We need a six-axis robot arm that sprays release agent into die casting dies, complete with spray head. The buyers are die casters who run their own cells, three shifts, about a shot a minute, and pay for every repair. They want to change a motor or a burnt hose within one shift, with ordinary tools. Plan on 100 sets a year and aim for €35,000 in parts per set, without the controller. That's a separate 400 V three-phase cabinet.

The flange has to carry 25 kg, head included, and the wrist centre has to reach 1,831 mm. Speeds from base to flange are 210, 210, 265, 420, 420 and 720°/s. The base swings 170° each way, and something solid must stop it there, because the fence is close. The dies open 600 mm. We need five sprays on one half and three on the other, and they must come back to within 2 mm every shot. Hoses and plastic fittings stay at least 250 mm above the sprays because of the heat. Mist gets everywhere, so keep it out of the drives. Whatever drips while the arm is parked mustn't reach the floor.

Some things are fixed. The foot takes four M16 on a 292 mm square, since it must also fit existing pedestals. Existing grippers use eight M5 on a 68 mm circle, a 57 mm centring bore and a 5 mm pin on the same circle. Their lines come in a 46 mm conduit, which should run inside the forearm and out through the flange. Air at 4 bar and agent at 5 bar are supplied at a level 40 mm rail, about 910 mm above the floor, with two M8 screws 144 mm apart. Some cells stand on steel decks, so the whole set, floor fixings included, must stay under 450 kg.

The designer's answer:

## What the spray job asks of each axis

The lower arm is 840 mm long. The wrist centre lies 890 mm ahead of the elbow axis and 215 mm above it, which is 916 mm away. With J2 75 mm ahead of J1, the reach is 75 + 840 + 916 = 1,831 mm.

At full stretch the payload alone, hung at the wrist centre, asks 25 × 9.81 × 1.756 = 431 N m of J2 and 25 × 9.81 × 0.916 = 225 N m of J3. The links come on top.

All motors run up to 5,000 rpm, or 30,000°/s, so the speeds set the highest ratios.

| Axis | Ratio | Top speed / asked | Rated torque | Need |
|---|---|---|---|---|
| J1 | 36 × 78/22 = 128 | 235 / 210°/s | 980 N m, 2,450 peak | inertia only |
| J2 | 141 | 213 / 210 | 12 × 141 × 0.85 = 1,438, taken as 1,430 | 1,415, estimate |
| J3 | 105 | 286 / 265 | 600, the reducer's limit | 562, estimate |
| J4 | 15 × 96/24 = 60 | 500 / 420 | 85 | 51 with the head, estimate |
| J5 | 40 × 32/22 = 58 | 516 / 420 | 1.9 × 58 × 0.73 = 80 | 51 with the head, estimate |
| J6 | 40 | 750 / 720 | 48 | 22 with the head, estimate |

The J2 and J3 estimates put 25 kg on top of the head, although the head is part of the 25 kg.

## Choosing the layout

| Question | Chosen | Rejected, and why |
|---|---|---|
| Gravity on J2 | reducer and motor hold it | A balancer is one more wearing part for the owner, and by estimate J2 can do without it, with 15 N m to spare |
| J1 motor | beside the axis, by a spur pair | On the axis it would fill the 60 mm cable bore, and the harness would loop outside in the mist |
| Wrist motors | in the forearm's side | Behind the elbow they need two long concentric shafts round the conduit. Here two 1.8 kg motors at 0.58 m cost J3 only 2 × 1.8 × 9.81 × 0.58 = 20 N m |
| J4 drive | catalogue planetary box and a hollow spur gear | A fourth cycloidal reducer, with a bore for conduit and leads, works against the parts cost |
| J6 drive | shaft through J5, then two equal mitre gears | A motor on the flange axis would block the conduit |
| Spray hoses | outside, in one sleeve | Inside the arm, a burnt hose means opening the joints |

## Joints that hold without slipping

Each large reducer is centred by its spigot and clocked by one diamond pin. Friction at 0.15 carries the torque:

- J1: 8 M12 × 50 kN × 0.15 × 75 mm = 4,500 N m, against a peak of 2,450.
- J2: 12 M10 × 40 kN × 0.15 × 87 mm = 6,260 N m, against 3,600.
- J3: 8 M10 × 40 kN × 0.15 × 47 mm = 2,260 N m, against 1,500. A steel ring spreads the heads' load on the aluminium.

J4 runs on an 80 × 165 × 22 crossed roller bearing; J5 and J6 share one 70 × 100 × 13 type. An eccentric ring round the J4 gearbox sets that mesh at assembly. Shims set the hypoid and mitre meshes.

The base stop is a replaceable S355 post. The turret's dog first meets the post's inner edge, at 142 mm radius, where peak torque gives 17.3 kN. With a 37.5 mm lever and a 20 × 28 mm section, that is 248 MPa, under the 345 MPa yield of S355 at 20 mm thickness. In a runaway the post should bend over before the castings suffer.

## A head that fits the open die

Eight stainless lances hang from a plate, each under its own mixing block. Five nozzles face one die half and three the other. They measure about 399 mm over all, which leaves some 100 mm to each half at a 600 mm opening. The highest nozzle is about 305 mm below the lowest plastic fitting. The straight lances have 1 mm walls to spare the wrist.

At rest the head hangs over a stainless tray, 799 × 402 mm. It holds about 8.7 litres. It reaches 127 mm to one side and 275 mm to the other, where the hoses hang: with 127 mm there too, the post and the sleeve beside it would stand out by up to 120 mm.

The turret's drain is 160 mm from the J1 axis, 56 mm short of the tray. A chute, welded to the tray's bracket, leads its drips in and stays about 85 mm below the stop dog.

## Materials and processes at 100 sets a year

Milling the lower arm from solid would start from a block of about 320 × 1,048 × 149 mm, or 135 kg. Permanent dies are hard to repay at 100 a year. Sand castings with cores suit both the volume and the cost aim.

| Pieces | Material | Process and what it asks |
|---|---|---|
| Base | cast iron | sand cast; 2 to 3 mm stock on seats |
| Turret | ductile iron | sand cast; J1 bends its one-sided shoulder to and fro |
| Lower arm, elbow, gear case, forearm, wrist case, wrist housing | A356, T6 | sand cast, milled; cores need prints and openings |
| Hood, motor cup, side cover | A356 | sand cast; cup and side cover faced for their gaskets |
| Spur gears | 16MnCr5 | turned, hobbed, hardened; hubs clear the hob |
| Mitre gears | 42CrMo4, pre-hardened | turned, finish-milled; no quench to warp thin rings |
| Hub, flange, liner, retainer | C45 | turned |
| Boxes, guard | DC01 | laser, bend; the boxes welded |
| Tray, chute | stainless 304 | laser, bend, weld |
| Head plate, mixing blocks, manifolds | 6061-T6 | milled from block |
| Lances, branches | stainless 304 | sawn or bent tube |

The lower arm is a hollow box, about 200 × 60 mm along its middle, with walls from 8 mm at the elbow to 11 mm at the shoulder.

Motors, cycloidal reducers, gearbox, hypoid sets, bearings, seals and fittings are bought. J1 and J2 share a motor size, as do J4, J5 and J6, so the owner stocks three sizes.

## Cables that flex three shifts a day

Leads rise through J1, and those for J3 to J6 run on inside the lower arm. A free loop at J2 is 1,090 mm long, the one at J3 655 mm; both are clamped at each end. Eight leads enter the elbow through one slit rubber insert. The wrist leads wind round a 50 mm pipe inside the elbow as J4 turns, and pass J4 in the 11.5 mm gap between that pipe and the joint's 73 mm bore. That pipe also keeps the 46 mm conduit apart from the motors.

## Building it, and opening it again

1. Screw the J1 reducer and cable tube into the base, and fix the base to its plate.
2. Add the centre gear, turret and J1 motor.
3. Add the lower arm with the J2 reducer, then the elbow with J3.
4. Build the forearm and J4 drive on the bench, set the mesh, and bolt them to the elbow.
5. Lay the harness, push the pipe in from behind and close the elbow.
6. Build the wrist on the bench, set its meshes, screw it to the forearm, plug in its motors and close the hatch.
7. Fit head, tray and hoses.

For service, prop the arm first, since its brakes sit in the motors. The J1 and J2 motors come out once the hood is off, and the J3 motor once side cover and cup are off, eight screws in all. The J5 and J6 motors need the wrist unbolted at seven screws. The J4 motor comes out only with the forearm.

## Check against the brief

- **Reach:** met, 1,831 mm.
- **25 kg payload:** to be tested. J2 has only 15 N m and J3 only 38 N m to spare in the estimates above, which must be worked out again with weighed links. J5's 80 N m holds 25 kg up to 326 mm from its axis.
- **Speeds:** met axis by axis. J6's motor must also turn with J5, so both cannot run at full speed together. The head's inertia limits J4 and J5 to about 70 % of their acceleration.
- **Swing of 170°:** met by the bare arm; with the hoses on, to be tested. The stop touches at about 170.4°. Stopping a runaway is to be tested, and there is no buffer. The whole arm's energy with its 25 kg, at the motor's top speed, 235°/s, and full stretch must be worked out, plus what the motor adds by pushing on at peak torque, and the post or an added buffer sized to halt it short of the fence without cutting into the 170°.
- **Die opening, five and three sprays:** met, 399 mm in 600.
- **Hoses and plastic 250 mm above the sprays:** met on the head, about 305 mm. The nitrile-edged seals at the nozzles do sit in the heat. They must give way to a kind that stands the temperature there, which is still to be measured.
- **Return within 2 mm:** to be tested. J4's gears are not ground.
- **Mist:** to be tested. The wrist housing has screws on one side only; its joint may open 0.16 mm opposite them, where the O-ring keeps 0.24 of its 0.4 mm squeeze. Hood, cup and side cover may hold casting voids. The hood also has an open cable notch and no gasket, so the J1 and J2 motors must be ordered sealed against mist, which their specification doesn't ask yet.
- **Drips while parked:** met for the nozzles and the hose post, which hang over the tray, and for the turret's drain, which empties into the chute. Missed for the hose sleeve, which sags in two places outside the tray: lowest beside the base, and again about a metre up, over the connector box. What drips there can reach the floor. So can mist that runs off the elbow, 280 mm behind J1 and past the floor plate, or off the turret and lower arm on to that plate, which has no rim. The plate needs a rim, and each sag, and the elbow, a pan of its own; where the pans must lie has to be worked out with the hoses hung, since their stiffness shifts the sags.
- **Foot, flange, rail:** met. Four M16 on a 292 mm square; eight M5 and a 5 mm pin on 68 mm, round a 57 mm bore; two M8 144 mm apart, 912 mm up. The push-in fittings take 10 bar, against 4 and 5 supplied.
- **Conduit:** met, in a 48 mm bore. It runs in the open between forearm and flange.
- **Mass:** met by estimate: 250 kg of arm and 120 kg for the rest make 370 of 450 kg. The six M20 floor anchors suit concrete; bolts for steel decks aren't in the model yet and must be chosen to suit the deck.
- **Three-shift duty:** cable and gear life to be tested. The mitre flanks bear an estimated 630 of 770 MPa at rated torque, but 630 × √(130/48) = 1,037 MPa at J6's peak. Either J6 is capped near 71 N m or the teeth must be harder.
- **Repair within a shift:** to be tested, with hexagon keys and spanners. J4's motor is the slow one.
- **€35,000:** not costed. Sand castings, catalogue drives and shared motors, bearings and mitre gears serve it. Undercuts in the castings call for printed sand or loose pattern pieces, which work against it.

One more limit: the arm weighs 250 kg, 20 kg more than an M10 lifting eye may carry. So the eye is an M16, good for 700 kg straight up and 500 kg at up to 45°, on a 36 mm boss of the turret. Its ring is set lengthwise, with a shim under the collar if need be, so that the hood lifts past it. A second sling must steady the arm: with the elbow raised, its centre of gravity may lie as high as the eye. The folded pose for lifting is still to be worked out.

## Swing stop, lifting pose and drip pans are still open

The model below has the stop's post and dog, but no proof yet that they halt a runaway, and neither a lifting pose nor these pans. All three hold up its release: the first two because someone could be hit, the third because the brief wants a dry floor.

design.py (build123d, millimetres) builds the pieces and their assembly, and ends with product, the parts list, where each made piece names the folder of its shop programs. Part 1 of 5:

FILE: design.py
"""Six-axis hollow-wrist robot, 25 kg at 1,831 mm, with a die spray head, drip tray and supply manifold."""

import math
from functools import cache, partial
from typing import NamedTuple

from build123d import *


# ---------------------------------------------------------------- axes and pose
# Each link has its own frame on its axis: x forward, y to the robot's left, z up.

PLATE_T = 40
SHOULDER = (75, 425)  # J2, forward of J1 and above the base face
LOWER_ARM, ELBOW_RISE, FOREARM, WRIST = 840, 215, 890, 90
J1, J2, J3, J5 = -88, -25, 42, 103
ADAPTER_T, COLUMN_PLATE_T, COLUMN_MITRE = 20, 8, 32

FLOOR = Location()
BASE = Pos(0, 0, PLATE_T)
TURRET = BASE * Rot(0, 0, J1)
ARM = TURRET * Pos(SHOULDER[0], 0, SHOULDER[1]) * Rot(0, J2, 0)
ELBOW = ARM * Pos(0, 0, LOWER_ARM) * Rot(0, J3, 0)
FORE = ELBOW * Pos(0, 0, ELBOW_RISE)
HAND = FORE * Pos(FOREARM, 0, 0) * Rot(0, J5 - 90, 0)  # the flange looks down -z
FLANGE = HAND * Pos(0, 0, -WRIST)
HEAD = FLANGE * Pos(0, 0, -ADAPTER_T - COLUMN_PLATE_T) * Rot(0, -COLUMN_MITRE, 0)

# ---------------------------------------------------------------- features
# A feature runs along an axis ("X", "Y", "Z") or comes from a side ("+X" ... "-Z").
# Its level is measured on that axis; a spot or corner gives the two other coordinates, in the order x, y, z.

CENTRE = ((0, 0),)
ADD, CUT, KEEP = Mode.ADD, Mode.SUBTRACT, Mode.INTERSECT
G18, G14, G12 = 9.73, 13.16, 20.96  # major diameters of the pipe threads G1/8, G1/4 and G1/2, ISO 228
PITCH = {3: 0.5, 4: 0.7, 5: 0.8, 6: 1, 8: 1.25, 10: 1.5, 12: 1.75, 16: 2, 20: 2.5, G18: 0.907, G14: 1.337, G12: 1.814}
CLEAR = {3: 3.4, 4: 4.5, 5: 5.5, 6: 6.6, 8: 9, 10: 11, 12: 13.5, 16: 18, 20: 22}
CAP_HEAD = {3: (5.5, 2.5), 4: (7, 3), 5: (8.5, 4), 6: (10, 5), 8: (13, 6), 10: (16, 8), 12: (18, 10), 16: (24, 14), 20: (30, 17)}  # ISO 4762: across, key
LEAD_IN = 0.5  # chamfer of bores, spigots and shaft ends
BRUSHED = 0.3  # break of the cut edges of sheet and tube that are too long to tumble
SLIP, LARGE_SLIP = 0.04, 0.07  # comes off a spigot that slides into its bore; the second, over 120 across
KEYED = 0.01  # comes off a shaft under a keyed hub
PRESS, LARGE_PRESS = 0.02, 0.03  # comes off the hole for a pressed standard part; the second, from 10 across
PIN_ROOM = 0.5  # beyond the tip or shoulder of a locating pin, which is thus shut in
NIP = 0.1  # stays open beside a clamped bearing ring, so that the screws bear on the ring
SHIM, GEAR_SHIM = 0.5, 0.3  # nominal; each shim is picked at assembly to set a mesh or a preload
STOCK, PRINT = 3, 25  # machining stock on castings, and the length of a core's print


def circle_of(across, count, start=0, step=None, at=(0, 0)):
    """Spots on a pitch circle."""
    turns = [math.radians(start + k * (step or 360 / count)) for k in range(count)]
    return [(at[0] + across / 2 * math.cos(t), at[1] + across / 2 * math.sin(t)) for t in turns]


def corners_of(u0, u1, v0, v1, r=0):
    """A rectangle's corners, with one radius or four."""
    return [(u, v, k) for (u, v), k in zip(((u0, v0), (u1, v0), (u1, v1), (u0, v1)), r if isinstance(r, tuple) else (r,) * 4)]


def grid_of(us, vs):
    return [(u, v) for u in us for v in vs]


def hexagon(flats, sides=6):
    return circle_of(flats / math.cos(math.pi / sides), sides, 180 / sides)


def about(centre, spots):
    return [(centre[0] + u, centre[1] + v) for u, v in spots]


def point(side, level, spot=(0, 0)):
    place = list(spot[:2])
    place.insert("XYZ".index(side[-1]), level)
    return Vector(*place)


def sign(side):
    return -1 if side[0] == "-" else 1


def way(side):
    return point(side, sign(side))


def plane(axis, level):
    return Plane(point(axis, level), x_dir=point(axis, 0, (1, 0)), z_dir=way({"Y": "-Y"}.get(axis[-1], axis[-1])))


def on(side, level, spots=CENTRE):
    """Places on a face, each with its z pointing out of the face."""
    return [Plane(point(side, level, spot), x_dir=point(side, 0, (1, 0)), z_dir=way(side)).location for spot in spots]


def at(origin, z="+Z", x="+X"):
    """A place with its z and x along two sides."""
    return Plane(origin, x_dir=way(x), z_dir=way(z)).location


ALONG_X, ALONG_Y = on("+X", 0)[0], on("+Y", 0)[0]  # lay a turned piece on a link's x or y


def arcs_of(corners):
    """Start, middle and end of the arc at each corner (u, v, radius)."""
    spots, arcs = [Vector(*c[:2]) for c in corners], []
    for k, corner in enumerate(corners):
        here, r = spots[k], corner[2] if len(corner) > 2 else 0
        back, ahead = (spots[k - 1] - here).normalized(), (spots[(k + 1) % len(spots)] - here).normalized()
        half = math.radians(back.get_angle(ahead)) / 2
        arcs.append((here + back * (r / math.tan(half)), here + (back + ahead).normalized() * (r / math.sin(half) - r), here + ahead * (r / math.tan(half))) if r else (here,) * 3)
    return arcs


def sketch(axis, level, shape, spot=(0, 0)):
    """A circle (shape: its diameter) or a polygon with rounded corners."""
    if isinstance(shape, (int, float)):
        rim = Wire.make_circle(shape / 2)
    else:
        arcs, edges = arcs_of(shape), []
        for arc, following in zip(arcs, arcs[1:] + arcs[:1]):
            if (arc[0] - arc[2]).length > 1e-6:
                edges.append(Edge.make_three_point_arc(*arc))
            if (arc[2] - following[0]).length > 1e-6:
                edges.append(Edge.make_line(arc[2], following[0]))
        rim = Wire(edges)
    return plane(axis, level) * Pos(*spot) * Face(rim)


def pad(axis, shape, a, b, spots=CENTRE, mode=ADD):
    """Extrudes a sketch from level a to level b."""
    extrude([sketch(axis, min(a, b), shape, spot) for spot in spots], abs(b - a), dir=way(axis[-1]), mode=mode)


def flow(axis, sections, mode=ADD, ruled=False):
    """Lofts through sections (level, shape) or (level, shape, spot)."""
    loft([sketch(axis, *section) for section in sections], ruled=ruled, mode=mode)


def spin(axis, profile, spot=(0, 0), mode=ADD):
    """Revolves a profile of (diameter, level) or (diameter, level, corner radius)."""
    origin, radial = point(axis, 0, spot), point(axis, 0, (-1, 0))
    half = sketch("Z", 0, [(d / 2, *rest) for d, *rest in profile])
    revolve(Plane(origin, x_dir=radial, z_dir=radial.cross(way(axis))) * half, Axis(origin, way(axis)), mode=mode)


def steps(start, *lands, bore=False, edge=LEAD_IN):
    """A turned contour from its lands (diameter, level at which it ends), with a chamfer on every outer edge."""
    out, contour = -1 if bore else 1, []
    for k, (d, end) in enumerate(lands):
        rises = [out * (d - lands[j][0]) / 2 if 0 <= j < len(lands) else 2 * edge for j in (k - 1, k + 1)]
        first, last = (min(edge, rise / 2) for rise in rises)
        contour += [(d - 2 * out * first, start), (d, start + first)] if first > 0 else [(d, start)]
        contour += [(d, end - last), (d - 2 * out * last, end)] if last > 0 else [(d, end)]
        start = end
    return contour


def turned(outside, inside=None):
    """A piece turned about z, from its two contours."""
    spin("Z", outside + (inside or [(0, outside[0][1]), (0, outside[-1][1])])[::-1])


class Casting(NamedTuple):
    """A hollow casting: its solid outside, and the cores with their prints."""
    outside: Part
    cores: Part

    @property
    def part(self):
        return self.outside - self.cores


class Cut(NamedTuple):
    """One machined feature; the programs are written from the same records."""
    kind: str
    side: str
    level: float
    spots: list
    size: object
    depth: float
    stock: float = 0  # metal that stands above the level
    cored: float = 0  # diameter that is open already


def faced(side, level, shape, spots=CENTRE, stock=STOCK, cored=0):
    return Cut("face", side, level, spots, shape, 0, stock + 0.5, cored)


def pocket(side, level, shape, depth, spots=CENTRE, cored=0):
    return Cut("pocket", side, level, spots, shape, depth, 0, cored)


def boss(side, level, shape, depth):
    """What stays standing when all round it is milled away."""
    return Cut("boss", side, level, CENTRE, shape, depth)


def seat(side, level, d, depth, spots=CENTRE, cored=0):
    """A bore that fits, H7, with its lead-in."""
    return Cut("seat", side, level, spots, d, depth, 0, cored)


def drilled(side, level, spots, d, depth):
    return Cut("drill", side, level, spots, d, depth)


def sunk(side, level, spots, d, depth):
    """A counterbore or spot face."""
    return Cut("sink", side, level, spots, d, depth)


def reamed(side, level, spots, d, depth):
    return Cut("ream", side, level, spots, d, depth)


def tight(side, level, spots, d, depth):
    """A hole that is reamed under size, for a dowel or needle cup that has no floor to stop on."""
    return reamed(side, level, spots, d - (PRESS if d < 10 else LARGE_PRESS), depth)


def pin_holes(side, level, spots, ahead=0):
    """For the two pins of a housing joint: a round one, which may stand ahead, and a diamond pin whose wider shank the other housing covers."""
    return [reamed(side, level, spots[:1], 6, 11 - ahead), reamed(side, level, spots[1:], 8, 7)]


def tapped(side, level, spots, d, depth):
    return Cut("tap", side, level, spots, d, depth)


def pilot_of(cut):
    """Diameter and depth of the drilled hole under a tap or reamer."""
    if cut.kind == "tap":
        core = cut.size - PITCH[cut.size] + 0.01
        return round(core, 1) if core < 13 else round(2 * core) / 2, cut.depth + 2.5 * PITCH[cut.size]
    return (round(cut.size, 1) - (0.1 if cut.size < 13 else 0.5), cut.depth + 1) if cut.kind == "ream" else (cut.size, cut.depth)


def machine(cuts):
    for cut in cuts:
        if cut.kind in ("face", "pocket", "sink", "slot"):
            pad(cut.side, cut.size, cut.level - sign(cut.side) * cut.depth, cut.level + sign(cut.side) * cut.stock, cut.spots, CUT)
            continue
        if cut.kind == "boss":
            extrude(sketch(cut.side, cut.level, 1000) - sketch(cut.side, cut.level, cut.size), cut.depth, dir=-way(cut.side), mode=CUT)
            spin(cut.side[1], [(cut.size - 2 * LEAD_IN, cut.level), (cut.size, cut.level), (cut.size, cut.level - sign(cut.side) * LEAD_IN)], mode=CUT)
            continue
        r, (d, deep) = cut.size / 2, pilot_of(cut)
        tip = [(d / 2, -deep), (0, -deep - 0.3 * d)]
        hole = [(r, 0), (r, -cut.depth), (d / 2, -cut.depth), *tip] if d < cut.size - 0.2 else [(r, 0), (r, -deep), tip[1]]
        wall = [(r + LEAD_IN, 0), (r, -LEAD_IN), (r, -deep), (0, -deep)] if cut.kind == "seat" else hole
        tool = Solid.revolve(sketch("Y", 0, [(0, 0), *wall]), 360, Axis.Z)
        add([place * tool for place in on(cut.side, cut.level, cut.spots)], mode=CUT)


def threads_of(cuts):
    return [{"male": False, "d": cut.size, "pitch": PITCH[cut.size], "from": point(cut.side, cut.level, spot), "to": point(cut.side, cut.level - sign(cut.side) * cut.depth, spot)}
            for cut in cuts if cut.kind == "tap" for spot in cut.spots]


def thread(d, start, end, pitch=None, male=True):
    """A thread along z."""
    return [{"male": male, "d": d, "pitch": pitch or PITCH[d], "from": [0, 0, start], "to": [0, 0, end]}]


PRESSURE_ANGLE = math.radians(20)
BACKLASH, SET_BACKLASH = 0.06, 0.015  # comes off a tooth; the second, in an axis's last stage, whose mesh is set at assembly


class Teeth(NamedTuple):
    module: float
    count: int
    start: float
    end: float
    backlash: float = BACKLASH

    @property
    def tip(self):
        return self.module * (self.count + 2)


KEY_SEAT = {4: (2.5, 1.8), 5: (3, 2.3), 6: (3.5, 2.8)}  # DIN 6885: depth in the shaft and in the hub


def flank_of(module, count, backlash):
    """Radius and half angle of an involute tooth, from its root to past its tip."""
    pitch = module * count / 2
    base, root, tip = pitch * math.cos(PRESSURE_ANGLE), pitch - 1.25 * module, pitch + 1.05 * module
    involute = lambda r: math.tan(a := math.acos(min(base / r, 1))) - a
    radii = [root, base + 0.05 * module, (base + tip) / 2 - 0.1 * module, tip] if base > root else [root, pitch - 0.1 * module, tip]
    return [(r, (math.pi * module / 2 - backlash) / (2 * pitch) + involute(pitch) - involute(r)) for r in radii]


def gap_of(flank):
    """The gap between two teeth, from the points of its upper flank."""
    sides = [[Vector(u, s * v) for u, v in flank] for s in (1, -1)]
    edges = [Edge.make_three_point_arc(*side[-3:]) for side in sides] + [Edge.make_line(*side[:2]) for side in sides if len(side) > 3]
    mouth = [sides[0][-1], sides[0][-1] + (1, 0), sides[1][-1] + (1, 0), sides[1][-1]]
    return Face(Wire(edges + [Edge.make_line(*ends) for ends in [(sides[0][0], sides[1][0]), *zip(mouth, mouth[1:])]]))


def hobbed(teeth):
    """Cuts spur teeth about z, with a tooth on +x."""
    half = math.pi / teeth.count
    gap = Pos(0, 0, teeth.start) * gap_of([(r * math.cos(half - a), r * math.sin(half - a)) for r, a in flank_of(teeth.module, teeth.count, teeth.backlash)])
    extrude([Rot(0, 0, (k + 0.5) * 360 / teeth.count) * gap for k in range(teeth.count)], teeth.end - teeth.start, dir=(0, 0, 1), mode=CUT)


def in_mesh(pinion, count, wheel, wheel_count):
    """The pinion's place, turned so that its teeth stand in the wheel's gaps."""
    ahead, back = (wheel.inverse() * pinion).position, (pinion.inverse() * wheel).position
    same = round(pinion.z_axis.direction.dot(wheel.z_axis.direction))
    return pinion * Rot(0, 0, math.degrees(math.atan2(back.Y, back.X) - (math.pi - same * math.atan2(ahead.Y, ahead.X) * wheel_count) / count))


def keyway(bore, key, start, end):
    pad("Z", corners_of(0, bore / 2 + KEY_SEAT[key][1], -key / 2, key / 2), start, end, mode=CUT)


def key_seat(shaft, key, middle, length):
    """The slot for a parallel key, on the +x side of a shaft."""
    return Cut("slot", "+X", shaft / 2, [(0, middle)], corners_of(-key / 2, key / 2, -length / 2, length / 2, key / 2), KEY_SEAT[key][0])


class Sheet(NamedTuple):
    """A laser-cut piece; its flanges (side, outline, holes) are bent toward side, on an inside radius of one thickness."""
    side: str
    level: float  # of the outer face
    t: float
    outline: object
    holes: list = ()  # (shape, spots)
    flanges: list = ()


def root_of(sheet, side, outline):
    """The ends of the line, on the outer face, at which a flange's bend begins."""
    up, edge = way(sheet.side), max(point(sheet.side, 0, corner).dot(way(side)) for corner in sheet.outline)
    return [p - up * 2 * sheet.t for p in sorted((point(side, sign(side) * edge, corner) for corner in outline), key=up.dot)[:2]]


def folded(sheet):
    up, t = way(sheet.side), sheet.t
    faces = [(sheet.side, sheet.level, sheet.outline, sheet.holes)]
    for side, outline, holes in sheet.flanges:
        a, b = root_of(sheet, side, outline)
        revolve(Face(Wire.make_polygon([a, b, b + up * t, a + up * t])), Axis(a + up * 2 * t, way(side).cross(up)), 90)
        faces.append((side, sign(side) * (a.dot(way(side)) + t), outline, holes))
    for side, level, outline, holes in faces:
        pad(side, outline, level, level + sign(side) * t)
        for shape, spots in holes:
            pad(side, shape, level, level + sign(side) * t, spots, CUT)


class Pan(NamedTuple):
    channel: Sheet
    end: Sheet  # the wall that is welded on each end
    places: list  # of that wall


def pan(side, level, rim, t, us, vs, holes=(), wall_holes={}):
    """A tight pan of the outer sizes us and vs."""
    (across, along), root = "XYZ".replace(side[1], ""), level + sign(side) * 2 * t
    standing = lambda axis, corners: [(u, v, r) if axis < side[1] else (v, u, r) for u, v, r in corners]
    flanges = [(s + across, standing(along, corners_of(vs[0] + t, vs[1] - t, root, rim)), wall_holes.get(s + across, ())) for s in "+-"]
    channel = Sheet(side, level, t, corners_of(us[0] + 2 * t, us[1] - 2 * t, vs[0] + t, vs[1] - t), holes, flanges)
    return Pan(channel, Sheet("+" + along, 0, t, standing(across, corners_of(*us, level, rim, (2 * t, 2 * t, 0, 0)))), [Pos(point(along, v)) for v in (vs[0], vs[1] - t)])


# ---------------------------------------------------------------- base

FOOT, FOOT_T = 343, 18
FOOT_BOLTS = grid_of((-146, 146), (-146, 146))
FOOT_PINS = [(161, -159), (161, 100)]
RING_D = 268  # the black rings of J1 and J2
BASE_TOP, BASE_DECK, BASE_CEILING, BASE_REAR = 190, 172, 152, -205
BOX_Y, BOX_Z, BOX_DEPTH = 112, (38, 208), 92
BOX_POSTS = grid_of((-98, 98), (54, 192))
J1_CARRIER_D, J1_CARRIER_BOLTS, J1_CARRIER_PIN = 186, circle_of(150, 8, 22.5), circle_of(150, 1)
STOP_SEAT, STOP_RADIUS = 170, 152
STOP_BOLTS, STOP_PIN = grid_of((STOP_RADIUS,), (-24, 24)), [(STOP_RADIUS, 0)]
TUNNEL_FLOOR, BASE_CLIP = 52, (-194, 0)
EARTH_FACE, EARTH_SPOT = -138, [(36, 141)]
BASE_EARTH = (0, 185)  # inside the connector box

BASE_CUTS = [
    faced("-Z", 0, corners_of(-182, 182, -182, 182, 12)),
    drilled("-Z", 0, FOOT_BOLTS, CLEAR[16], FOOT_T + 4),
    reamed("-Z", 0, FOOT_PINS, 10, FOOT_T + 4),
    sunk("-Z", BASE_CEILING - 2, J1_CARRIER_BOLTS, 26, 2),
    faced("+Z", BASE_TOP, RING_D + 8, cored=176),
    seat("+Z", BASE_TOP, J1_CARRIER_D, BASE_TOP - BASE_DECK, cored=108),
    drilled("+Z", BASE_DECK, J1_CARRIER_BOLTS, CLEAR[12], 22),
    faced("+Z", STOP_SEAT, corners_of(134, 180, -64, 64, 9), stock=2),
    tapped("+Z", STOP_SEAT, STOP_BOLTS, 10, 21),
    sunk("+Z", FOOT_T + 2, FOOT_BOLTS, 26, 2),
    faced("-X", BASE_REAR, corners_of(-122, 122, 28, 218, 12)),
    tapped("-X", BASE_REAR, [*BOX_POSTS, BASE_EARTH], 6, 11),
]
BASE_FIXTURE = drilled("+Z", BASE_DECK + STOCK, circle_of(126, 8), 6.6, 28)  # holes by which it is held for milling
BASE_DRILLINGS = [tapped("-Y", EARTH_FACE, EARTH_SPOT, 8, 20), tight("+Z", STOP_SEAT, STOP_PIN, 12, 19), reamed("+Z", BASE_DECK, J1_CARRIER_PIN, 10, 13), tapped("-Z", BOX_Z[0] - 2, [BASE_CLIP], 6, 18)]


@cache
def base_casting():
    with BuildPart() as base:
        flow("Z", [(10, corners_of(-147, 147, -147, 147, 62)), (160, corners_of(-133, 133, -133, 133, 112))])  # flared skirt
        fillet(base.edges().group_by(Axis.Z)[-1], 5)
        pad("Z", corners_of(-FOOT / 2, FOOT / 2, -FOOT / 2, FOOT / 2, 10), -STOCK, FOOT_T + 2)
        fillet(base.edges(Select.NEW), 6)
        pad("Z", RING_D - 6, BASE_CEILING, BASE_TOP + STOCK)
        pad("X", corners_of(-108, 108, 40, 170, 16), BASE_REAR, -60)  # cable tunnel
        flow("Z", [(z, corners_of(BASE_REAR + 4, front, -half, half, 6)) for z, front, half in ((102, -128, 107), (116, -110, 117), (166, -70, 100))], ruled=True)  # its shoulders
        pad("X", corners_of(-BOX_Y - 2, BOX_Y + 2, BOX_Z[0] - 2, BOX_Z[1] + 2, 4), BASE_REAR - STOCK, BASE_REAR + 18)
        pad("Z", [(BASE_REAR + 4, 1 - BOX_Y), (-105, 1 - BOX_Y, 8), (-105, -94), (-141, -38, 120), (-141, 38, 120), (-105, 94), (-105, BOX_Y - 1, 8), (BASE_REAR + 4, BOX_Y - 1)], 194, BOX_Z[1] - 1)  # drip ledge
        flow("Z", [(z, [(84, -76, 4), (front, -36, 8), (front, 36, 8), (84, 76, 4)]) for z, front in ((120, 136), (136, 170), (STOP_SEAT + 2, 170))], ruled=True)  # stop boss, spread at its root
        pad("Y", 24, EARTH_FACE, -120, EARTH_SPOT)
    with BuildPart() as cores:
        flow("Z", [(-STOCK, corners_of(-138, 138, -138, 138, 50)), (BASE_CEILING - 2, corners_of(-124, 124, -124, 124, 100))])
        pad("Z", corners_of(-138, 138, -138, 138, 50), -PRINT, -STOCK)
        pad("X", corners_of(-96, 96, TUNNEL_FLOOR, 148, 30), BASE_REAR - PRINT, -60)
        pad("Z", 110, 140, BASE_TOP)
        pad("Z", J1_CARRIER_D - 2 * STOCK, BASE_DECK + STOCK, BASE_TOP + PRINT)
    return Casting(base.part, cores.part)


def make_base():
    with BuildPart() as base:
        add(base_casting().part)
        machine([BASE_FIXTURE, *BASE_CUTS, *BASE_DRILLINGS])
    return base.part


# ---------------------------------------------------------------- turret and hood


class Motor(NamedTuple):
    side: float
    length: float
    pilot: float
    circle: float
    screw: int
    flange: float
    shaft: float
    reach: float
    key: float
    plugs: tuple  # the ways that the two swivel sockets look; the shaft points to -z
    sockets: tuple  # thread and sideways place of the socket for power and brake, and of the encoder's


LARGE = Motor(130, 222, 110, 145, 8, 12, 22, 50, 6, ("-Z", "-Z"), ((40, 12), (12, -20)))  # J1 and J2
MEDIUM = Motor(100, 176, 95, 115, 6, 10, 19, 40, 6, ("+Z", "-Z"), ((23, 0), (12, 20)))  # J3
SMALL = Motor(60, 146, 50, 70, 5, 7, 11, 28, 4, ("+Z", "+Z"), ((17, 7), (12, -11)))  # J5 and J6
ROLL = SMALL._replace(plugs=("-Z", "-Z"))  # J4

TURRET_FOOT, TURRET_FLOOR, TURRET_RIM = 238, 256, 302
TURRET_FRONT, TURRET_REAR = 203, -181
J1_PILOT = 210
J1_CASE_BOLTS = circle_of(240, 8, 5, 18) + circle_of(240, 3, -105, 15)
J1_MOTOR_AT, J1_MOTOR_SEAT = (-100, 0), 296
J1_MOTOR_BOLTS = circle_of(LARGE.circle, 4, 45, at=J1_MOTOR_AT)
J1_SEAL_SEAT = 270
J2_FACE, J2_MOTOR_SEAT = -98, -68
J2_CARRIER_D = 200
J2_CARRIER_BOLTS = [spot for k in range(4) for spot in circle_of(174, 3, 90 * k - 20, 20)]
J2_CARRIER_PIN = circle_of(174, 1, 45)
J2_MOTOR_BOLTS = circle_of(LARGE.circle, 4, 45, at=SHOULDER)
HARNESS_PORT, TURRET_SIDE, TURRET_CLIP = (-50, 322), J2_FACE + 4.5, (-105, 390)
DRUM_TOP, J1_OUTLET, TURRET_EARTH, REAR_CHEEK = 286, [(55, 45)], (66, -8), TURRET_REAR + 3
EYE_SEAT, EYE_SPOT = 556, [(88, -79)]
HOOD_SCREWS, HOOD_REAR_SCREWS = [(-17, 425), (15, 373)], grid_of((-40, 40), (356,))
TURRET_FIXTURE = [(-155, 325), (-155, 420), *circle_of(220, 4, 110, 76, SHOULDER)]  # holes by which it is held for milling
SIDE_FACE, SIDE_SPOT = 152, [(-2, 277)]
TURRET_BROWS = [(98, 80), (-92, 80)]  # on either side of the transport pad
MARK_FACE, MARK_SPOT = 178, [(-103, 266)]  # lug at the front right corner
RIM_SCREWS = grid_of((-196,), (76, 104))
DOG_SEAT, DOG_FOOT, DOG_SCREWS = TURRET_FOOT + 22, (100, 14), grid_of((-STOP_RADIUS,), (-36, 36))  # the stop dog's foot is let into a solid block, and bears on the pocket's end
FEED_RIB, FEED_RIB_TOP = corners_of(30, 130, J2_FACE + 8, J2_MOTOR_SEAT + 2, 4), 345  # inside the tub: through it a riser on the foot feeds the shoulder
TUB_DRAIN, DRAIN_D = [(160, 0)], 11  # lets spray out of the tub, outside the J1 ring
LEAD_HOLLOW = [(J2_MOTOR_SEAT - 5, corners_of(164, 190, 348, 404, 11)), (J2_MOTOR_SEAT, corners_of(159, 195, 343, 409, 16))]  # room for the bend of J2's power lead
COVER_T = 5

TURRET_CUTS = [
    faced("-Z", TURRET_FOOT, corners_of(-190, 196, -146, 156, 12)),
    pocket("-Z", TURRET_FOOT, corners_of(-17, 17, -DOG_FOOT[0] / 2 - 0.3, DOG_FOOT[0] / 2 + 0.3, 4.5), DOG_SEAT - TURRET_FOOT, [(-STOP_RADIUS, 0)]),
    seat("-Z", TURRET_FOOT, J1_PILOT, 6, cored=166),
    seat("-Z", J1_SEAL_SEAT, 90, 10, cored=74),
    drilled("-Z", TURRET_FOOT, J1_CASE_BOLTS, CLEAR[10], 21),
    drilled("-Z", TURRET_FOOT, TUB_DRAIN, DRAIN_D, 21),
    faced("-Y", J2_FACE, 252, [SHOULDER], cored=100),
    seat("-Y", J2_FACE, J2_CARRIER_D, 4, [SHOULDER], cored=100),
    seat("-Y", J2_FACE + 4, LARGE.pilot, 31, [SHOULDER], cored=100),
    drilled("-Y", J2_FACE + 4, about(SHOULDER, J2_CARRIER_BOLTS), CLEAR[10], 31),
    faced("+Y", J2_MOTOR_SEAT, 202, [SHOULDER], cored=104),
    tapped("+Y", J2_MOTOR_SEAT, J2_MOTOR_BOLTS, 8, 16),
    faced("+Z", J1_MOTOR_SEAT, 127, [J1_MOTOR_AT], cored=54),
    sunk("+Z", J1_MOTOR_SEAT + STOCK, J1_MOTOR_BOLTS, 32, STOCK),
    seat("+Z", J1_MOTOR_SEAT, LARGE.pilot, 6, [J1_MOTOR_AT], cored=54),
    sunk("+Z", TURRET_FLOOR + 1, J1_CASE_BOLTS[:8], 18, 1),
    pocket("-Y", -137, corners_of(-104, 104, TURRET_FLOOR, 284, 11), 37),
    drilled("-Y", J2_FACE, TURRET_FIXTURE, 6.6, 31),
]
TURRET_DRILLINGS = [
    tapped("+Z", J1_MOTOR_SEAT, J1_MOTOR_BOLTS, 8, 16),
    tapped("+Z", EYE_SEAT, EYE_SPOT, 16, 30),
    tapped("-Z", DOG_SEAT, DOG_SCREWS, 12, 24),
    reamed("-Y", J2_FACE + 4, about(SHOULDER, J2_CARRIER_PIN), 10, 13),
    tapped("+Z", TURRET_RIM, RIM_SCREWS, 5, 8.5),
    tapped("+X", TURRET_FRONT, HOOD_SCREWS, 6, 13),
    tapped("+X", MARK_FACE, MARK_SPOT, 5, 8),
    tapped("-X", REAR_CHEEK, HOOD_REAR_SCREWS, 6, 12),
    tapped("-Y", TURRET_SIDE, [TURRET_CLIP], 6, 13),
    tapped("+Z", DRUM_TOP, J1_OUTLET, 6, 18),
    tapped("+Z", DRUM_TOP, [TURRET_EARTH], 6, 10),
    tapped("+Y", SIDE_FACE, SIDE_SPOT, 16, 22),  # for the transport bracket
]


@cache
def turret_casting():
    wall = J2_FACE + 2
    with BuildPart() as brow:  # lip of the shoulder, on which the hood lies
        spin("Y", [(230, -75), (257, -75), (257, -60), (245, -60), (245, -30), (230, -30)], SHOULDER)
        pad("Y", corners_of(60, 220, 440, 580), -80, -20, mode=KEEP)
    with BuildPart() as turret:
        flow("Z", [(TURRET_FOOT - STOCK, corners_of(-140, 182, wall, 142, (60, 24, 124, 96))), (262, corners_of(-150, 194, wall, 146, (52, 24, 116, 84))),
                   (290, corners_of(-212, TURRET_FRONT - 2, wall, 150, (30, 24, 108, 30)))])  # tub
        pad("Z", corners_of(-212, TURRET_FRONT - 2, wall, 150, (30, 24, 108, 30)), 290, 345)
        pad("X", [(40, 346), (122, TURRET_RIM, 30), (160, TURRET_RIM), (160, 346)], 0, 220, mode=CUT)  # the rim falls to the left
        pad("X", corners_of(-110, 160, TURRET_RIM, 346), -220, 0, mode=CUT)
        flow("Y", [(136, [(-52, 240, 4), (92, 240, 4), (150, 298, 4), (-70, 298, 4)]), (SIDE_FACE, [(-36, 243, 4), (70, 243, 4), (100, 296, 4), (-48, 296, 4)])])  # transport pad
        for spot in TURRET_BROWS:
            spin("Z", [(0, 270), (132, 270), (147, 280, 2), (136, 296), (0, 296)], spot)
        pad("X", corners_of(-8, 17, -9, 9, 3), MARK_FACE - 18, MARK_FACE, MARK_SPOT)
        flow("Z", [(TURRET_FLOOR + 1, corners_of(-134, 180, wall + 10, 134, (42, 14, 108, 78))), (294, corners_of(-178, 191, wall + 10, 139, (24, 14, 98, 34))),
                   (346, corners_of(-178, 191, wall + 10, 139, (24, 14, 98, 34)))], CUT, ruled=True)
        pad("Y", [(TURRET_REAR + 2, 296), (100, 296), (100, 520), (-20, 505), (TURRET_REAR + 2, 440, 20)], TURRET_SIDE, wall + 13)  # right wall
        spin("Y", [(0, wall + 1), (258, wall + 1, 8), (258, J2_MOTOR_SEAT - 1), (0, J2_MOTOR_SEAT - 1)], SHOULDER)  # shoulder
        pad("Z", corners_of(0, TURRET_FRONT - 0.5, wall + 0.8, J2_MOTOR_SEAT - 2, (0, 16, 0, 0)), 284, SHOULDER[1])
        flow("Y", LEAD_HOLLOW, CUT, ruled=True)
        pad("Z", FEED_RIB, TURRET_FLOOR, FEED_RIB_TOP)
        pad("Y", 240, J2_FACE - STOCK, wall + 4, [SHOULDER])
        pad("Y", 196, wall + 4, J2_MOTOR_SEAT + STOCK, [SHOULDER])
        pad("X", [(-72, 318), (44, 318), (44, 365, 20), (-8, 448, 16), (-72, 448)], TURRET_FRONT - 11, TURRET_FRONT)  # front cheek
        pad("X", [(-90, 296), (56, 296), (56, 372, 12), (-90, 372)], REAR_CHEEK, REAR_CHEEK + 9)  # rear cheek
        pad("X", corners_of(-89, 55, 297, 318), TURRET_REAR - 4, REAR_CHEEK + 4)
        pad("Z", 36, 527, EYE_SEAT, EYE_SPOT)
        pad("Z", corners_of(-182, -96, -92, 92, (24, 4, 4, 24)), TURRET_FOOT - STOCK, J1_MOTOR_SEAT - 3)  # block of the stop dog
        add(brow.part)
        spin("Z", [(0, TURRET_FOOT - STOCK), (RING_D + 2, TURRET_FOOT - STOCK), (RING_D + 2, TURRET_FLOOR + 1, 3), (190, TURRET_FLOOR + 1, 5), (188, DRUM_TOP, 8), (0, DRUM_TOP)])  # flange and gear drum
        pad("Z", 124, 255, J1_MOTOR_SEAT + STOCK, [J1_MOTOR_AT])
        pad("Z", 26, 255, J1_MOTOR_SEAT + STOCK, J1_MOTOR_BOLTS)
    with BuildPart() as cores:
        spin("Z", [(0, TURRET_FOOT - PRINT), (168, TURRET_FOOT - PRINT), (168, J1_SEAL_SEAT, 3), (76, J1_SEAL_SEAT), (76, 320), (0, 320)])
        spin("Z", [(0, TURRET_FOOT + 5.5), (56, TURRET_FOOT + 5.5, 4), (56, 320), (0, 320)], J1_MOTOR_AT)  # well of the pinion; the O-ring passes under its floor
        pad("Y", LARGE.pilot - 2 * STOCK, J2_FACE - PRINT, J2_MOTOR_SEAT + PRINT, [SHOULDER])
        pad("Y", corners_of(-33, 33, -23, 23, 22), J2_FACE - PRINT, -75, [HARNESS_PORT])
    return Casting(turret.part, cores.part)


def make_turret():
    with BuildPart() as turret:
        add(turret_casting().part)
        machine(TURRET_CUTS + TURRET_DRILLINGS)
    return turret.part


def hood_body(less):
    front, rear = TURRET_FRONT + COVER_T - less, TURRET_REAR - COVER_T + less
    arch = lambda brow, crown, back: [(rear, 300), (front, 300), (front, brow - 0.6 * less, 50 - less), (70, crown - less, 170), (rear, back - less, 96 - less)]
    with BuildPart() as body:
        flow("Y", [(-70, arch(511, 564, 560)), (0, arch(509, 578, 584)), (80, arch(506, 580, 600)), (190, arch(496, 576, 628))])
        pad("X", [(-66, 310), (167 - less, 310), (175 - less, 470, 300), (148 - less, 630), (-66, 630)], -200, 220, mode=KEEP)  # crowned left side
        fillet([e for e in body.edges() if e.bounding_box().min.Y > 120 and e.bounding_box().max.Z > 320], 12 - less)
    return body.part


HOOD_CUTS = [drilled("+X", TURRET_FRONT + COVER_T, HOOD_SCREWS, CLEAR[6], 6), drilled("-X", TURRET_REAR - COVER_T, HOOD_REAR_SCREWS, CLEAR[6], 6)]
HOOD_RIM, HOOD_FOOT = -59, 328


@cache
def hood_casting():
    with BuildPart() as hood:
        add(hood_body(0))
        add(hood_body(COVER_T), mode=CUT)
        pad("X", corners_of(HOOD_RIM, 200, HOOD_FOOT, 630), -200, 220, mode=KEEP)
        pad("X", [(-70, 506), (28, HOOD_FOOT - 0.5, 30), (60, HOOD_FOOT - 0.5), (60, 320), (-70, 320)], 0, 220, mode=CUT)
        pad("Y", [(-220, 320), (170, 320), (170, HOOD_FOOT - 0.5), (134, HOOD_FOOT - 0.5, 80), (-12, 397, 30), (-220, 397)], 60, 200, mode=CUT)  # cable notch
    return hood.part


def make_hood():
    with BuildPart() as hood:
        add(hood_casting())
        machine(HOOD_CUTS)
    return hood.part


# ---------------------------------------------------------------- lower arm

ARM_WALLS = (11, 10.5, 9.5, 8.5, 8, 8, 8, 8)  # thicker toward the shoulder, which feeds them
ARM_ROWS = [(0, -126, 126, -201, -138), (110, -150, 103, -199, -138), (230, -175, 62, -197, -138), (345, -185, 35, -191, -134),
            (465, -181, 22, -181, -122), (595, -168, 24, -171, -108), (720, -148, 44, -162, -99), (LOWER_ARM, -74, 74, -141, -97)]  # z, rear, front, outer, inner
ARM_EDGES = (16, 16, 16, 16, 18, 24, 28, 22)  # radius of the outer front edge
J2_FLANGE, J2_PILOT, J2_CASE_BOLTS = -134, 222, circle_of(246, 24, 7.5)
J3_AT, J3_FACE, J3_WEB, ARM_CAP_SEAT = (0, LOWER_ARM), -94, -114, -145
J3_CARRIER_D, J3_CARRIER_BOLTS, J3_CARRIER_PIN = 124, circle_of(94, 8, 22.5), circle_of(94, 1)
PRESSURE_RING = Sheet("-Y", J3_WEB, 4, 112, [(76, CENTRE), (CLEAR[10], J3_CARRIER_BOLTS)])  # spreads the load of the screws over the casting
ARM_CAP_SCREWS = circle_of(130, 4, 45)
ARM_WINDOW, ARM_LUG_FACE = (-70, 612), -54
ARM_INLET, ARM_OUTLET, HUB_DISH = (-168, 140), (-80, 732), -188.5  # in the rear wall; in the inner wall
ARM_EARTH_FACE, ARM_EARTH = -188, (-162, 345)
ARM_SIDE, ARM_CLIP = -186, (-160, 465)
INLET_LUG, INLET_CLIP, OUTLET_BOSS, OUTLET_CLIP = (-198, -187), (-176, 116), -96, (-122, 756)  # the harness is clipped beside both windows
ARM_PADS = [((-128, 552), (-142, 505), -109), ((-139, 358), (-125, 305), -130)]  # two threads and their face, for dress clamps

LOWER_ARM_CUTS = [
    faced("+Y", J2_FLANGE, 272, cored=210),
    seat("+Y", J2_FLANGE, J2_PILOT, 11, cored=214),
    tapped("+Y", J2_FLANGE, J2_CASE_BOLTS, 8, 18),
    faced("+Y", J3_FACE, 156, [J3_AT]),
    seat("+Y", J3_FACE, J3_CARRIER_D, 4, [J3_AT]),
    drilled("+Y", J3_FACE - 4, about(J3_AT, J3_CARRIER_BOLTS), CLEAR[10], 20),
    reamed("+Y", J3_FACE - 4, about(J3_AT, J3_CARRIER_PIN), 10, 18),
    tapped("+Y", OUTLET_BOSS, [OUTLET_CLIP], 6, 12),
    tapped("-Y", INLET_LUG[0], [INLET_CLIP], 6, 13),
    *[tapped("+Y", face, spots, 6, 18) for *spots, face in ARM_PADS],
    tapped("-Y", ARM_SIDE, [ARM_CLIP], 6, 16),
    tapped("-Y", HUB_DISH, CENTRE, 6, 12),
    tapped("-X", ARM_EARTH_FACE, [ARM_EARTH], 6, 14),
    faced("-Y", ARM_CAP_SEAT, 146, [J3_AT], stock=14, cored=112),
    faced("-Y", J3_WEB, 113, [J3_AT], stock=2),
    tapped("-Y", ARM_CAP_SEAT, about(J3_AT, ARM_CAP_SCREWS), 4, 9),
]


@cache
def lower_arm_casting():
    with BuildPart() as arm:
        flow("Z", [(z, corners_of(*row, (16, r, 16, 16))) for (z, *row), r in zip(ARM_ROWS, ARM_EDGES)])
        spin("Y", [(0, J2_FLANGE + STOCK), (264, J2_FLANGE + STOCK), (264, -203, 26), (0, -203)])  # shoulder hub
        spin("Y", [(0, J3_FACE + STOCK), (152, J3_FACE + STOCK), (152, -130, 20), (141, ARM_CAP_SEAT - STOCK), (0, ARM_CAP_SEAT - STOCK)], J3_AT)
        flow("Y", [(-110, [(8, 692, 10), (8, 735, 4), (-46, 742, 4), (-58, 696, 8)]), (ARM_LUG_FACE, [(10, 698, 10), (10, 735, 4), (-44, 742, 4), (-55, 701, 8)])])  # lug under the elbow
        pad("Y", 20, ARM_SIDE, ARM_SIDE + 11, [ARM_CLIP])
        pad("Y", corners_of(-10, 36, -10, 10, 8), *INLET_LUG, [INLET_CLIP])
        pad("Y", 18, OUTLET_BOSS - 22, OUTLET_BOSS, [OUTLET_CLIP])
        pad("X", 16, ARM_EARTH_FACE, ARM_EARTH_FACE + 8, [ARM_EARTH])
        for (x0, z0), (x1, z1), face in ARM_PADS:
            pad("Y", [(x0 - 11, z0 + 12, 3), (x1 - 11, z1 - 12, 3), (x1 + 11, z1 - 12, 3), (x0 + 11, z0 + 12, 3)], face - 18, face)
        spin("Y", [(0, -210), (204, -210), (183, HUB_DISH, 6), (0, HUB_DISH)], mode=CUT)
    with BuildPart() as cores:
        flow("Z", [(z, corners_of(x0 + w, x1 - w, y0 + w, y1 - w, (9, r - 7, 9, 9))) for (z, x0, x1, y0, y1), w, r in zip(ARM_ROWS, ARM_WALLS, ARM_EDGES)])
        pad("Y", 268, -220, -90, mode=CUT)
        pad("Y", 154, -220, -90, [J3_AT], CUT)
        pad("Y", [(-160, 722), (-78, 814, 14), (-40, 778), (20, 768), (70, 768), (70, LOWER_ARM + 1), (-160, LOWER_ARM + 1)], -220, -90, mode=CUT)  # solid where the walls run into the elbow's hub
        # Each window has a rim inside, of twice the wall, which leads the arm's twist round it
        pad("X", [(-104, 650), (-116, 690, 40), (-114, 780), (-104, 810), (-90, 810), (-90, 650)], -170, 60, mode=CUT)
        spin("Y", [(0, -100), (130, -100), (130, -112), (84, -122, 6), (0, -122)], ARM_WINDOW, CUT)
        pad("Y", [(-190, 40), (-110, 40), (-150, 195, 60), (-172, 255), (-190, 255)], -220, -90, mode=CUT)
        pad("Y", corners_of(-19, 19, -30, 34, 18.5), -120, -75, [ARM_OUTLET])
        pad("Y", 58, -135, -80, [ARM_WINDOW])
        pad("X", corners_of(-18, 18, -20, 36, 17.5), -190, -122, [ARM_INLET])
        spin("Y", [(0, J2_FLANGE + PRINT), (216, J2_FLANGE + PRINT), (216, -141), (220, -145), (220, -181, 4), (0, -181)])  # room of the reducer
        spin("Y", [(0, -170), (118, -170), (118, J3_WEB - 2, 2), (0, J3_WEB - 2)], J3_AT)
    return Casting(arm.part, cores.part)


def make_lower_arm():
    with BuildPart() as arm:
        add(lower_arm_casting().part)
        machine(LOWER_ARM_CUTS)
    return arm.part


# ---------------------------------------------------------------- elbow

J3_DRUM, J3_FLANGE, J3_MOTOR_SEAT, CUP_SEAT, SIDE_SEAT = -90, -70, -10, 74, 95
J3_PILOT, J3_FLANGE_D, J3_CASE_BOLTS = 150, 183, circle_of(168, 12, 15)
J3_MOTOR_BOLTS, J3_PLUG_WAY = circle_of(MEDIUM.circle, 4), circle_of(127, 1, 135)  # the motor stands on a corner, with its plugs up and to the rear
ELBOW_REAR, ELBOW_FRONT, J4_FACE = -100, 138, 205
GEAR_CASE = [(-54, -110, 12), (94, -110, 12), (94, 30, 60), (76, 110, 14), (-62, 106, 16), (-70, 0, 60)]  # about the J4 axis
GEAR_CASE_BOLTS = [(81, -95), (62, 94), (-48, 92), (-42, -96)]
GEAR_CASE_PINS = [(-50, -66), (30, 97)]
CUP_SCREWS = [(-86, 0), (0, -87), (86, 0)]
SIDE_COVER = [(40, 280), (152, 172), (186, 82), (120, 76), (-50, 104), (-92, 180), (-70, 284)]
SIDE_COVER_SCREWS = [(-58, 262), (-72, 190), (160, 92), (46, 252), (-50, 128)]
SIDE_PAD = [(40, 280, 8), (134, 186), (134, 101), (180, 101, 3), (186, 82, 4), (120, 76, 8), (-50, 104, 8), (-92, 180, 8), (-70, 284, 8)]  # seat of the side cover
ELBOW_BOX_SCREWS = grid_of((24, 58), (-30, 60))
NECK_D, J3_PORTS = 166, {"-Z": [(0, -35)], "-X": [(-35, 0)]}  # grease inlet and outlet
# All motor leads enter by one gland, whose bore passes their plugs
GLAND_AT, GLAND_FACE, GLAND_BORE, GLAND_D, GLAND_DEPTH = (18, 72), 74, 40, 50, 7
GLAND_SCREWS = grid_of((-22, 22), (-21, 21))
ELBOW_FLOOR, CLAMP_BOSS, ELBOW_CLIP = 100, 92, (127, -32)
CONDUIT_D, PIPE_D, PIPE_SEAL, PIPE_BUSH = 46, 50, (50, 62, 7), (50, 55, 10)
ELBOW_ROOF, ROOF_CLIP = (304, 321), (50, 50)  # boss for the clamp of the wrist cables


def raised(spots):
    return [(y, z + ELBOW_RISE, *r) for y, z, *r in spots]

ELBOW_CUTS = [
    faced("-Y", J3_DRUM, 212, cored=176),
    pocket("-Y", J3_DRUM, J3_FLANGE_D + 3, J3_FLANGE - J3_DRUM, cored=142),
    seat("-Y", J3_FLANGE, J3_PILOT, 11, cored=142),
    seat("-Y", -30, MEDIUM.pilot, 24, cored=86),
    tapped("-Y", J3_FLANGE, J3_CASE_BOLTS, 6, 15),
    faced("+Y", SIDE_SEAT, corners_of(-110, 200, 64, 330, 12)),
    faced("+Y", CUP_SEAT, corners_of(-99, 99, -99, 84, 11), stock=SIDE_SEAT - CUP_SEAT),
    faced("+Y", J3_MOTOR_SEAT, 146, cored=86),
    tapped("+Y", CUP_SEAT, CUP_SCREWS, 5, 11),
    tapped("+Y", SIDE_SEAT, SIDE_COVER_SCREWS, 5, 10),
    faced("+X", ELBOW_FRONT, corners_of(-104, 106, 103, 336, 11)),
    tapped("+X", ELBOW_FRONT, raised(GEAR_CASE_BOLTS), 8, 16),
    reamed("+X", ELBOW_FRONT, raised(GEAR_CASE_PINS), 6, 10),
    pocket("+X", ELBOW_FRONT, corners_of(-33, 33, 108.5, 150, 6.5), 26),  # room of the J4 gearbox
    sunk("+X", GLAND_FACE, [GLAND_AT], GLAND_D, GLAND_DEPTH),
    sunk("+X", GLAND_FACE - GLAND_DEPTH, [GLAND_AT], GLAND_BORE, 17),
    faced("-X", ELBOW_REAR, corners_of(0, 84, -54, 96, 11)),
    tapped("-X", ELBOW_REAR, ELBOW_BOX_SCREWS, 6, 12),
    faced("-X", ELBOW_REAR, 84, raised(CENTRE), cored=48),
    seat("-X", ELBOW_REAR, *PIPE_SEAL[1:], raised(CENTRE), cored=48),
    seat("-X", ELBOW_REAR + PIPE_SEAL[2], *PIPE_BUSH[1:], raised(CENTRE), cored=48),
    pocket("-X", ELBOW_REAR + PIPE_SEAL[2] + PIPE_BUSH[2], PIPE_D + 2, 4, raised(CENTRE), cored=48),
]
ELBOW_DRILLINGS = [tapped("+Y", J3_MOTOR_SEAT, J3_MOTOR_BOLTS, 6, 12), tapped("-Z", CLAMP_BOSS, [ELBOW_CLIP], 6, 9.5), tapped("+Z", ELBOW_ROOF[1], [ROOF_CLIP], 6, 19),
                   tapped("+X", GLAND_FACE, about(GLAND_AT, GLAND_SCREWS), 4, 10.5), *[tapped(side, -NECK_D / 2, spots, 6, 14) for side, spots in J3_PORTS.items()]]


@cache
def elbow_casting():
    with BuildPart() as elbow:
        flow("X", [(ELBOW_REAR + 2, corners_of(-48, 90, ELBOW_FLOOR, 304, 24)), (0, corners_of(-50, 92, ELBOW_FLOOR, 316, 22)), (120, corners_of(-50, 92, ELBOW_FLOOR, 322, 22))])  # upper housing
        fillet(elbow.edges().group_by(Axis.X)[0], 10)
        pad("X", raised(GEAR_CASE), 116, ELBOW_FRONT + STOCK)
        pad("X", 184, 124, ELBOW_FRONT + STOCK, raised(CENTRE))
        spin("Y", [(0, J3_DRUM - STOCK), (202, J3_DRUM - STOCK), (202, J3_FLANGE + 2, 3), (184, -48, 4), (NECK_D, -44, 6), (NECK_D, 60), (0, 60)])  # drum and neck
        pad("Z", corners_of(-66, 66, -42, 62, 16), 40, 130)  # web
        pad("Y", [(-97, -175, 97), (136, 0, 60), (136, 112), (-97, 140)], 48, CUP_SEAT + 2)  # cheek
        pad("Y", 190, 52, CUP_SEAT + 2)
        pad("Y", [(120, -10), (194, 84, 8), (194, 101, 4), (120, 101)], 48.5, CUP_SEAT)
        pad("Y", [(92, 34, 8), (126, 18, 8), (180, 88, 6), (92, 88, 8)], 44, 63, mode=CUT)
        pad("Y", SIDE_PAD, 70, SIDE_SEAT + STOCK)
        pad("X", corners_of(-30, 34, -30, 32, 6), 40, GLAND_FACE, [GLAND_AT])
        pad("Z", 18, CLAMP_BOSS, 108, [ELBOW_CLIP])
        pad("X", corners_of(12, 70, -42, 74, 8), ELBOW_REAR - STOCK, -50)  # pad of the box
        pad("X", 76, ELBOW_REAR - STOCK, ELBOW_REAR + 6, raised(CENTRE))
        pad("Z", 18, *ELBOW_ROOF, [ROOF_CLIP])
    with BuildPart() as cores:
        flow("X", [(ELBOW_REAR + 10, corners_of(-40, 80, 107, 297, 16)), (0, corners_of(-42, 80, 107, 307, 14)), (114, corners_of(-42, 80, 107, 311, 14))], ruled=True)
        pad("Z", 18, *ELBOW_ROOF, [ROOF_CLIP], CUT)
        pad("X", 70, ELBOW_REAR, ELBOW_REAR + 20, raised(CENTRE), CUT)  # boss of the pipe's bush
        pad("X", corners_of(0, 90, -16, 16), ELBOW_REAR, ELBOW_REAR + 20, raised(CENTRE), CUT)  # rib that feeds it from the side pad
        pad("X", [(-31, 111, 4), (46, 111, 6), (78, 140, 8), (78, 285, 16), (-40, 285, 16), (-40, 150, 8)], 110, ELBOW_FRONT + PRINT)
        pad("Y", [(14, 250, 12), (110, 165, 12), (110, 118, 12), (-24, 130, 12), (-54, 185, 12), (-48, 246, 12)], 60, SIDE_SEAT + PRINT)
        spin("Y", [(0, J3_DRUM - PRINT), (180, J3_DRUM - PRINT), (180, J3_FLANGE - STOCK), (144, J3_FLANGE - STOCK), (144, -29, 3), (89, -29), (89, J3_MOTOR_SEAT + STOCK),
                   (150, J3_MOTOR_SEAT + STOCK), (150, CUP_SEAT + PRINT), (0, CUP_SEAT + PRINT)])
        pad("Y", 35, 18, CUP_SEAT + PRINT, J3_PLUG_WAY)
        pad("Z", corners_of(-56, 56, 2, 64, 10), 30, 135)  # cable way from the gland
        pad("Z", corners_of(-56, 56, -33, 10, 10), 84, 135)
        pad("X", PIPE_D - 2, ELBOW_REAR - PRINT, -70, raised(CENTRE))
        pad("X", corners_of(22, 60, -14, 44, 10), ELBOW_REAR + 8, -50)  # behind the pad of the box
        pad("X", GLAND_BORE - 2 * STOCK, 30, GLAND_FACE + PRINT, [GLAND_AT])
    return Casting(elbow.part, cores.part)


def make_elbow_housing():
    with BuildPart() as elbow:
        add(elbow_casting().part)
        machine(ELBOW_CUTS + ELBOW_DRILLINGS)
    return elbow.part


RUBBER_FIT = 0.4  # by which a rubber plug is larger than the bore that it is pressed into
ENCODER_LEAD, WRIST_LEAD, J3_LEAD = 6, 10, 11  # screened cables for flexing; those for power have four cores and a brake pair
GLAND_LEADS = {name: (d, *circle_of(GLAND_BORE - 3 - d, 1, 45 * k)) for k, (name, d) in enumerate((
    ("J6 power", WRIST_LEAD), ("J6 encoder", ENCODER_LEAD), ("J4 power", WRIST_LEAD), ("J4 encoder", ENCODER_LEAD),
    ("J3 power", J3_LEAD), ("J3 encoder", ENCODER_LEAD), ("J5 power", WRIST_LEAD), ("J5 encoder", ENCODER_LEAD)))}
# The insert is slit with a knife from each hole to its rim, to take the leads; squeezed to 7, it closes on them. The slits are drawn shut
GLAND_INSERT = Sheet("+X", GLAND_FACE - GLAND_DEPTH, 8, GLAND_D + RUBBER_FIT, [(d, [spot]) for d, spot in GLAND_LEADS.values()])
GLAND_PLATE = Sheet("+X", GLAND_FACE, 3, corners_of(-27, 27, -26, 26, 5), [(GLAND_BORE, CENTRE), (CLEAR[4], GLAND_SCREWS)])


def cup_section(less, shrink, bevel=0):
    a, r = 77 - less - shrink, 56 - less - 0.6 * shrink
    return [(-a, bevel / 2 - a, r), (a - bevel, bevel / 2 - a, r), (a - bevel, 0.15 * a, 20 - less), (0.4 * a - bevel / 2, a, 20 - less), (-a, a, r)]


def cup_body(less):
    with BuildPart() as body:
        flow("Y", [(CUP_SEAT - less, cup_section(less, -3)), (CUP_CREASE, cup_section(less, 0)), (203 - less, cup_section(less, 3, 12))], ruled=True)
        fillet(body.edges().group_by(Axis.Y)[-1], 14 - less)
    return body.part


CUP_WALL, CUP_CREASE, CUP_FOOT = 3.5, 152, CUP_SEAT + 2.5
CUP_FLANGE = [(-93, -93, 92), (93, -93, 92), (93, 28, 20), (40, 82, 20), (-93, 82, 76)]
CUP_GASKET = Sheet("+Y", CUP_SEAT, 3, CUP_FLANGE, [(cup_section(CUP_WALL, -3), CENTRE), (CLEAR[5], CUP_SCREWS)])  # squeezed to 2.5
CUP_CUTS = [faced("-Y", CUP_FOOT, 210, cored=140), drilled("-Y", CUP_FOOT, CUP_SCREWS, CLEAR[5], 6)]
CUP_SCREW_SEAT, CUP_SEAT_STOCK = CUP_FOOT + 4, 1.5
CUP_SPOT_FACES = faced("+Y", CUP_SCREW_SEAT, 32, [(-97, 0), (4.5, -97), (97, 0)], CUP_SEAT_STOCK)  # under the screws, open to the rim; the lowest keeps off the fin


@cache
def motor_cup_casting():
    with BuildPart() as cup:
        add(cup_body(0))
        pad("Y", CUP_FLANGE, CUP_SEAT, CUP_SCREW_SEAT + CUP_SEAT_STOCK)
        pad("X", [(CUP_FOOT + 1, -70), (CUP_FOOT + 1, -96, 2), (110, -96, 4), (136, -70)], -18, -12)  # fin that guards the harness
        add(cup_body(CUP_WALL), mode=CUT)
    return cup.part


def make_motor_cup():
    with BuildPart() as cup:
        add(motor_cup_casting())
        machine([*CUP_CUTS, CUP_SPOT_FACES])
    return cup.part


SIDE_COVER_PEAKS = [(42, 168, 226), (-2, 166, 254), (68, 197, 130), (-42, 197, 138), (104, 178, 72), (108, 178, 44), (78, 186, 48), (-30, 176, 88), (20, 150, 268)]
SIDE_COVER_FLUTE = Vector(161, 117, 93), Vector(115, 169, 74)  # runs on from the lowest screw's well
SIDE_COVER_NOTCH = about(SIDE_COVER_SCREWS[3], [(5, 5), (10, 10)]) + about(SIDE_COVER_SCREWS[4], [(-5, -5), (-10, -10)])  # they open two wells to the side
SIDE_FOOT, SIDE_FLANGE = SIDE_SEAT + 1.6, 6
SIDE_MOUTH = [(32, 264, 4), (32, 242, 8), (56, 238, 8), (120, 178, 12), (120, 92, 12), (-34, 118, 4), (-38, 140, 8), (-60, 150, 6), (-56, 238, 4), (-38, 266, 4)]  # inside the cover's flange
SIDE_GASKET = Sheet("+Y", SIDE_SEAT, 2, SIDE_PAD, [(SIDE_MOUTH, CENTRE), (CLEAR[5], SIDE_COVER_SCREWS)])  # squeezed to 1.6
SIDE_COVER_CUTS = [faced("-Y", SIDE_FOOT, corners_of(-104, 198, 64, 296, 12), stock=2), drilled("-Y", SIDE_FOOT, SIDE_COVER_SCREWS, CLEAR[5], SIDE_FLANGE + 1)]


@cache
def side_cover_casting():
    with BuildPart() as solid:
        ConvexPolyhedron([(x, SIDE_FOOT - 2, z) for x, z in SIDE_COVER] + SIDE_COVER_PEAKS)
    room = solid.part.scale(0.958, about=(30, SIDE_SEAT - 6, 170)) - cup_body(-5)
    start, end = SIDE_COVER_FLUTE
    flute = Plane(start, z_dir=end - start)
    with BuildPart() as cover:
        add(solid.part)
        add(room, mode=CUT)
        extrude(sketch("Y", SIDE_FOOT - 2, 700) - sketch("Y", SIDE_FOOT - 2, SIDE_MOUTH), SIDE_FLANGE, dir=way("+Y"))  # flange: it bears on the gasket, and floors the overhang
        pad("Y", 20, SIDE_FOOT - 2, 200, SIDE_COVER_SCREWS)  # screw wells
        pad("Y", circle_of(27, 4), SIDE_FOOT - 2, 200, SIDE_COVER_NOTCH)
        extrude(flute * sketch("Z", 0, 17), (end - start).length + 4)
        pad("Y", 12, SIDE_FOOT + SIDE_FLANGE, 200, SIDE_COVER_SCREWS, CUT)
        pad("Y", circle_of(16, 4), SIDE_FOOT + SIDE_FLANGE, 200, SIDE_COVER_NOTCH, CUT)
        add(solid.part, mode=KEEP)
        extrude(flute * sketch("Z", 0, 9), (end - start).length, mode=CUT)
        add(cup_body(-1), mode=CUT)  # it lies against the motor cup
    return cover.part


def make_side_cover():
    with BuildPart() as cover:
        add(side_cover_casting())
        machine(SIDE_COVER_CUTS)
    return cover.part


J4_BEARING, J4_BEARING_AT, J4_BORE = (80, 165, 22), 180, 73
J4_OUTER_BOLTS, J4_INNER_BOLTS = circle_of(148, 10), circle_of(97, 10)
J4_MOTOR_AT = (0, -75)
J4_MOTOR_BOLTS = circle_of(SMALL.circle, 4, 45, at=J4_MOTOR_AT)
J4_CHAMBER = 153
# The ring round the gearbox's pilot is swung by its arm while the gears are in mesh, and locked by a screw in the arm's slot; then the gearbox is screwed down.
# The slot allows 9 degrees each way, 0.11 of backlash; 1 at the screw is 0.015
ECCENTRIC_D, ECCENTRIC_SEAT, THROW, ECCENTRIC_ARM = 56, 3.2, 1, 50
ECCENTRIC_AT, ECCENTRIC_LOCK = ([spot] for spot in about(J4_MOTOR_AT, [(THROW, 0), (THROW + ECCENTRIC_ARM, 0)]))

GEAR_CASE_PIN_HOLES = pin_holes("-X", ELBOW_FRONT, GEAR_CASE_PINS)
